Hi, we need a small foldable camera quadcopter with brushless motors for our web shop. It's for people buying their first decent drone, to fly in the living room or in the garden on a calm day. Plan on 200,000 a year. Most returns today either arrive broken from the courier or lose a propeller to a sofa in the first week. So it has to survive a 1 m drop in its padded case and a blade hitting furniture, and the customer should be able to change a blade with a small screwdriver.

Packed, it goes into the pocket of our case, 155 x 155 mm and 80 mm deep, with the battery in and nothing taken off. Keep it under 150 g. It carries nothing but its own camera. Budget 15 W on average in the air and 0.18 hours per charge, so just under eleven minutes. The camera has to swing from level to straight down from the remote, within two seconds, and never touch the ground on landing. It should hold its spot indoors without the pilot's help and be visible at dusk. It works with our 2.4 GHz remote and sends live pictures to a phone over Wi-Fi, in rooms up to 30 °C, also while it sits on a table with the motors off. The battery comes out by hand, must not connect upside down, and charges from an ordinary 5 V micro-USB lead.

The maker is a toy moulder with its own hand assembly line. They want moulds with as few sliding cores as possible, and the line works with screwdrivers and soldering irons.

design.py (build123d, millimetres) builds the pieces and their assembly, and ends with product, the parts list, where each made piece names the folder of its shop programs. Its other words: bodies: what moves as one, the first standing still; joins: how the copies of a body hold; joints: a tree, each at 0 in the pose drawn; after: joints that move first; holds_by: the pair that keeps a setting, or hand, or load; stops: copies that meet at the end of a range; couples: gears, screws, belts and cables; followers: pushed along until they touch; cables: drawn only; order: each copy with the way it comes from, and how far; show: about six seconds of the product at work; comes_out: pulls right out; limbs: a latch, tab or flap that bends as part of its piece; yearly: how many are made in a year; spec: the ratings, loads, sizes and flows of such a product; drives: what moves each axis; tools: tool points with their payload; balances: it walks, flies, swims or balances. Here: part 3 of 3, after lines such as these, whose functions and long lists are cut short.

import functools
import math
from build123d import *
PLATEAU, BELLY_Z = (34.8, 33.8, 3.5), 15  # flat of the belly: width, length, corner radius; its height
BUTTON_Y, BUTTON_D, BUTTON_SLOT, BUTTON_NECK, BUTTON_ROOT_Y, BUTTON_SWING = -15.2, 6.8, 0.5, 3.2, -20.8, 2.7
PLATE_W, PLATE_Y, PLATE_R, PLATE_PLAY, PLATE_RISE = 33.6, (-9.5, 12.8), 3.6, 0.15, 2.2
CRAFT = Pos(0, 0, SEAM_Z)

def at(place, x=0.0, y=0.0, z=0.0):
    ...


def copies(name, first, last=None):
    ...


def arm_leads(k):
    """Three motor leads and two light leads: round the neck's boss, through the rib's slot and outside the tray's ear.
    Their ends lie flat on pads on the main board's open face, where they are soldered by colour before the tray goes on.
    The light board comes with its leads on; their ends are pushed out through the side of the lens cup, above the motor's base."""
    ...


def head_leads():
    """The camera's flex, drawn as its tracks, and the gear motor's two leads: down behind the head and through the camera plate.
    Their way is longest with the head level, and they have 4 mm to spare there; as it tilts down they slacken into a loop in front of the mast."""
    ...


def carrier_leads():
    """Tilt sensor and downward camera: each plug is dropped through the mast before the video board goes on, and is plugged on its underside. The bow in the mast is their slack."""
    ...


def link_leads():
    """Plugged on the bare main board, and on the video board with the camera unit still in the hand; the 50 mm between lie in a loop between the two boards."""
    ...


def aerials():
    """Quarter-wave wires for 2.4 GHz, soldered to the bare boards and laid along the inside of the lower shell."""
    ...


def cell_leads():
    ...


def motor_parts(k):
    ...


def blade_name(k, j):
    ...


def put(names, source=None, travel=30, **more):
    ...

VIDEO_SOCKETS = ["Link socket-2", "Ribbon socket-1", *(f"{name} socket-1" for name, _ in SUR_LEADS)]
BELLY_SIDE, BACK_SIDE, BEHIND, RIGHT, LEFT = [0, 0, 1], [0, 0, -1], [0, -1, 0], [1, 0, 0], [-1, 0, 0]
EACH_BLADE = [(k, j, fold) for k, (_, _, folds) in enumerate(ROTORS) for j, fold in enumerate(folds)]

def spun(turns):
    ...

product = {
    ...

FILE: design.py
    # Supply: one cell, 3.0 to 4.2 V, 18 A, through its protection board, two short 22 AWG PTFE leads, the pack board and the 15 A blade connector.
    # VBAT reaches only the power button, the 3 V regulator and the main switch, two 35 A transistors side by side. The button turns them on and the flight processor holds them; switched off, 2 microamperes leak.
    # VSW, behind that switch, 13 A at full throttle and 4.5 A in hover: four bridges on the main board (3 A each), three 28 AWG PTFE leads to each motor; no encoders or brakes.
    #   It also feeds the four lights (two leads each) and the 5 V step-up converter (1.1 A at 2.9 V).
    # 3 V, 0.1 A, on the main board, enabled by VSW: flight processor, four motor processors, inertial sensor, barometer and the 2.4 GHz receiver with its aerial.
    # 5 V, 0.6 A, held while VSW is above 2.5 V: by the link lead to the video board, which draws 0.5 A.
    # 3.3 V, 1 A, stepped down from it on the video board; 0.64 A are drawn: Wi-Fi processor with its aerial (0.34 A), tilt driver (0.13 A, two 32 AWG leads, tilt plug),
    #   downward camera (0.03 A, four leads, flow plug), tilt sensor (three leads, sensor plug), and the front camera's 2.8 V and 1.5 V regulators (0.14 A, 18-way flex).
    # Heat: in flight the rotors' wash cools both boards. With the rotors still, the Wi-Fi processor reads the sensor on its own die, and above 80 C sends only 5 frames a second.
    # Stop: the remote's button or a lost radio link ends the throttle pulses, which opens all bridges; the power button opens the main switch.
    "cables": [*[lead for k in range(4) for lead in arm_leads(k)], *head_leads(), *carrier_leads(), *link_leads(), *aerials(), *cell_leads()],
    "order": [
        put(["Lower shell-1"]),
        *[put(motor_parts(k), BACK_SIDE) for k in range(1, 5)],
        put(copies("Motor screw", 1, 8), BELLY_SIDE), put(copies("Light board", 1, 4), BELLY_SIDE), put(copies("Pod lens", 1, 4), BELLY_SIDE),
        {"group": "main board", "steps": [put(["Main board-1"]), put(["Power switch-1", "Power switch plunger-1"], BELLY_SIDE), put(["Link socket-1"], BELLY_SIDE), put(["Battery header-1"], BACK_SIDE),
                                          put(["Barometer foam-1"], BELLY_SIDE), put(["Link plug-1"], path=[[0, -3.2, 0], [0, 0, 20]])]},
        put(["@main board"], BACK_SIDE, 40), put(["Battery tray-1"], BACK_SIDE, 40), put(copies("Tray screw", 1, 4), BACK_SIDE),
        put(["Upper shell-1"], BACK_SIDE), put(copies("Long screw", 1, 12), BELLY_SIDE),
        {"group": "tilt drive", "steps": [put(["Head back-1"]), put(["Gear motor-1", "Gear motor shaft-1"], [0, 1, 0]), put(["Tilt pinion-1"], RIGHT)]},
        {"group": "head", "steps": [put(["Head shell-1"]), put(["Trunnion gear-1"], path=[[-6.4, 0, 0], [0, -25, 0]]), put(["Front camera-1"], BEHIND), put(["@tilt drive"], BEHIND),
                                    put(copies("Short screw", 9, 10), BEHIND), put(["Tilt sensor-1", "Tilt sensor rotor-1"], LEFT), put(["Friction washer-1"], RIGHT)]},
        {"group": "video board", "steps": [put(["Video board-1"]), put(VIDEO_SOCKETS, BACK_SIDE)]},
        {"group": "camera", "steps": [put(["Camera plate-1"]), put(["Carrier-1"], BELLY_SIDE), put(copies("Wide screw", 5, 6), BELLY_SIDE), put(["@head"], BELLY_SIDE), put(["Downward camera-1"], BELLY_SIDE),
                                      put(["Carrier cover-1"], BELLY_SIDE), put(copies("Short screw", 13, 16), BELLY_SIDE), put(["@video board"], BACK_SIDE), put(copies("Short screw", 11, 12), BACK_SIDE),
                                      put(["Tilt plug-1"], path=[[0, 2.5, 0], [0, 0, -20]]), put(["Sensor plug-1", "Flow plug-1", "Link plug-2"], BEHIND, 20)]},
        put(["@camera"], turn={"at": at(CRAFT, 0, PLATE_Y[1], BELLY_Z), "axis": LEFT, "angle": 22}, path=[[0, -1.6, 0.5], [0, 0, 30]]), put(copies("Short screw", 17, 18), BELLY_SIDE),
        put(copies("Skid", 1, 2), BELLY_SIDE), put(copies("Wide screw", 1, 4), BELLY_SIDE, 45),
        put(copies("Propeller hub", 1, 4), BACK_SIDE), put(copies("Propeller screw", 1, 8), BACK_SIDE), put(copies("Blade A", 1, 4) + copies("Blade B", 1, 4), BACK_SIDE), put(copies("Hub cap", 1, 4), BACK_SIDE),
        put(copies("Short screw", 1, 8), BACK_SIDE),
        {"group": "pack board", "steps": [put(["Pack board-1"]), put(["Battery socket-1"], BELLY_SIDE)]},
        {"group": "pack", "steps": [put(["Pack case-1"]), put(["@pack board"], BACK_SIDE), put(["Cell tape-1"], BACK_SIDE), put(["Cell-1"], BACK_SIDE), put(["Pack lid-1"], BACK_SIDE)]},
        put(["@pack"], BEHIND, 60),
    ],
    "show": [
        {"move": {"button": BUTTON_SWING}, "seconds": 0.3}, {"move": {"button": 0}, "light": True, "seconds": 0.3},
        {"move": {**spun(1), **{blade_name(k, j): -fold for k, j, fold in EACH_BLADE}}, "seconds": 1.4},
        {"move": {**spun(6), "tilt": 90}, "seconds": 2, "steady": True},
        {"move": {**spun(11), "tilt": 0}, "seconds": 2, "steady": True},
    ],
    "spec": {"grams": 130, "volts": 3.7, "watts": 15, "run_hours": 0.18},
}
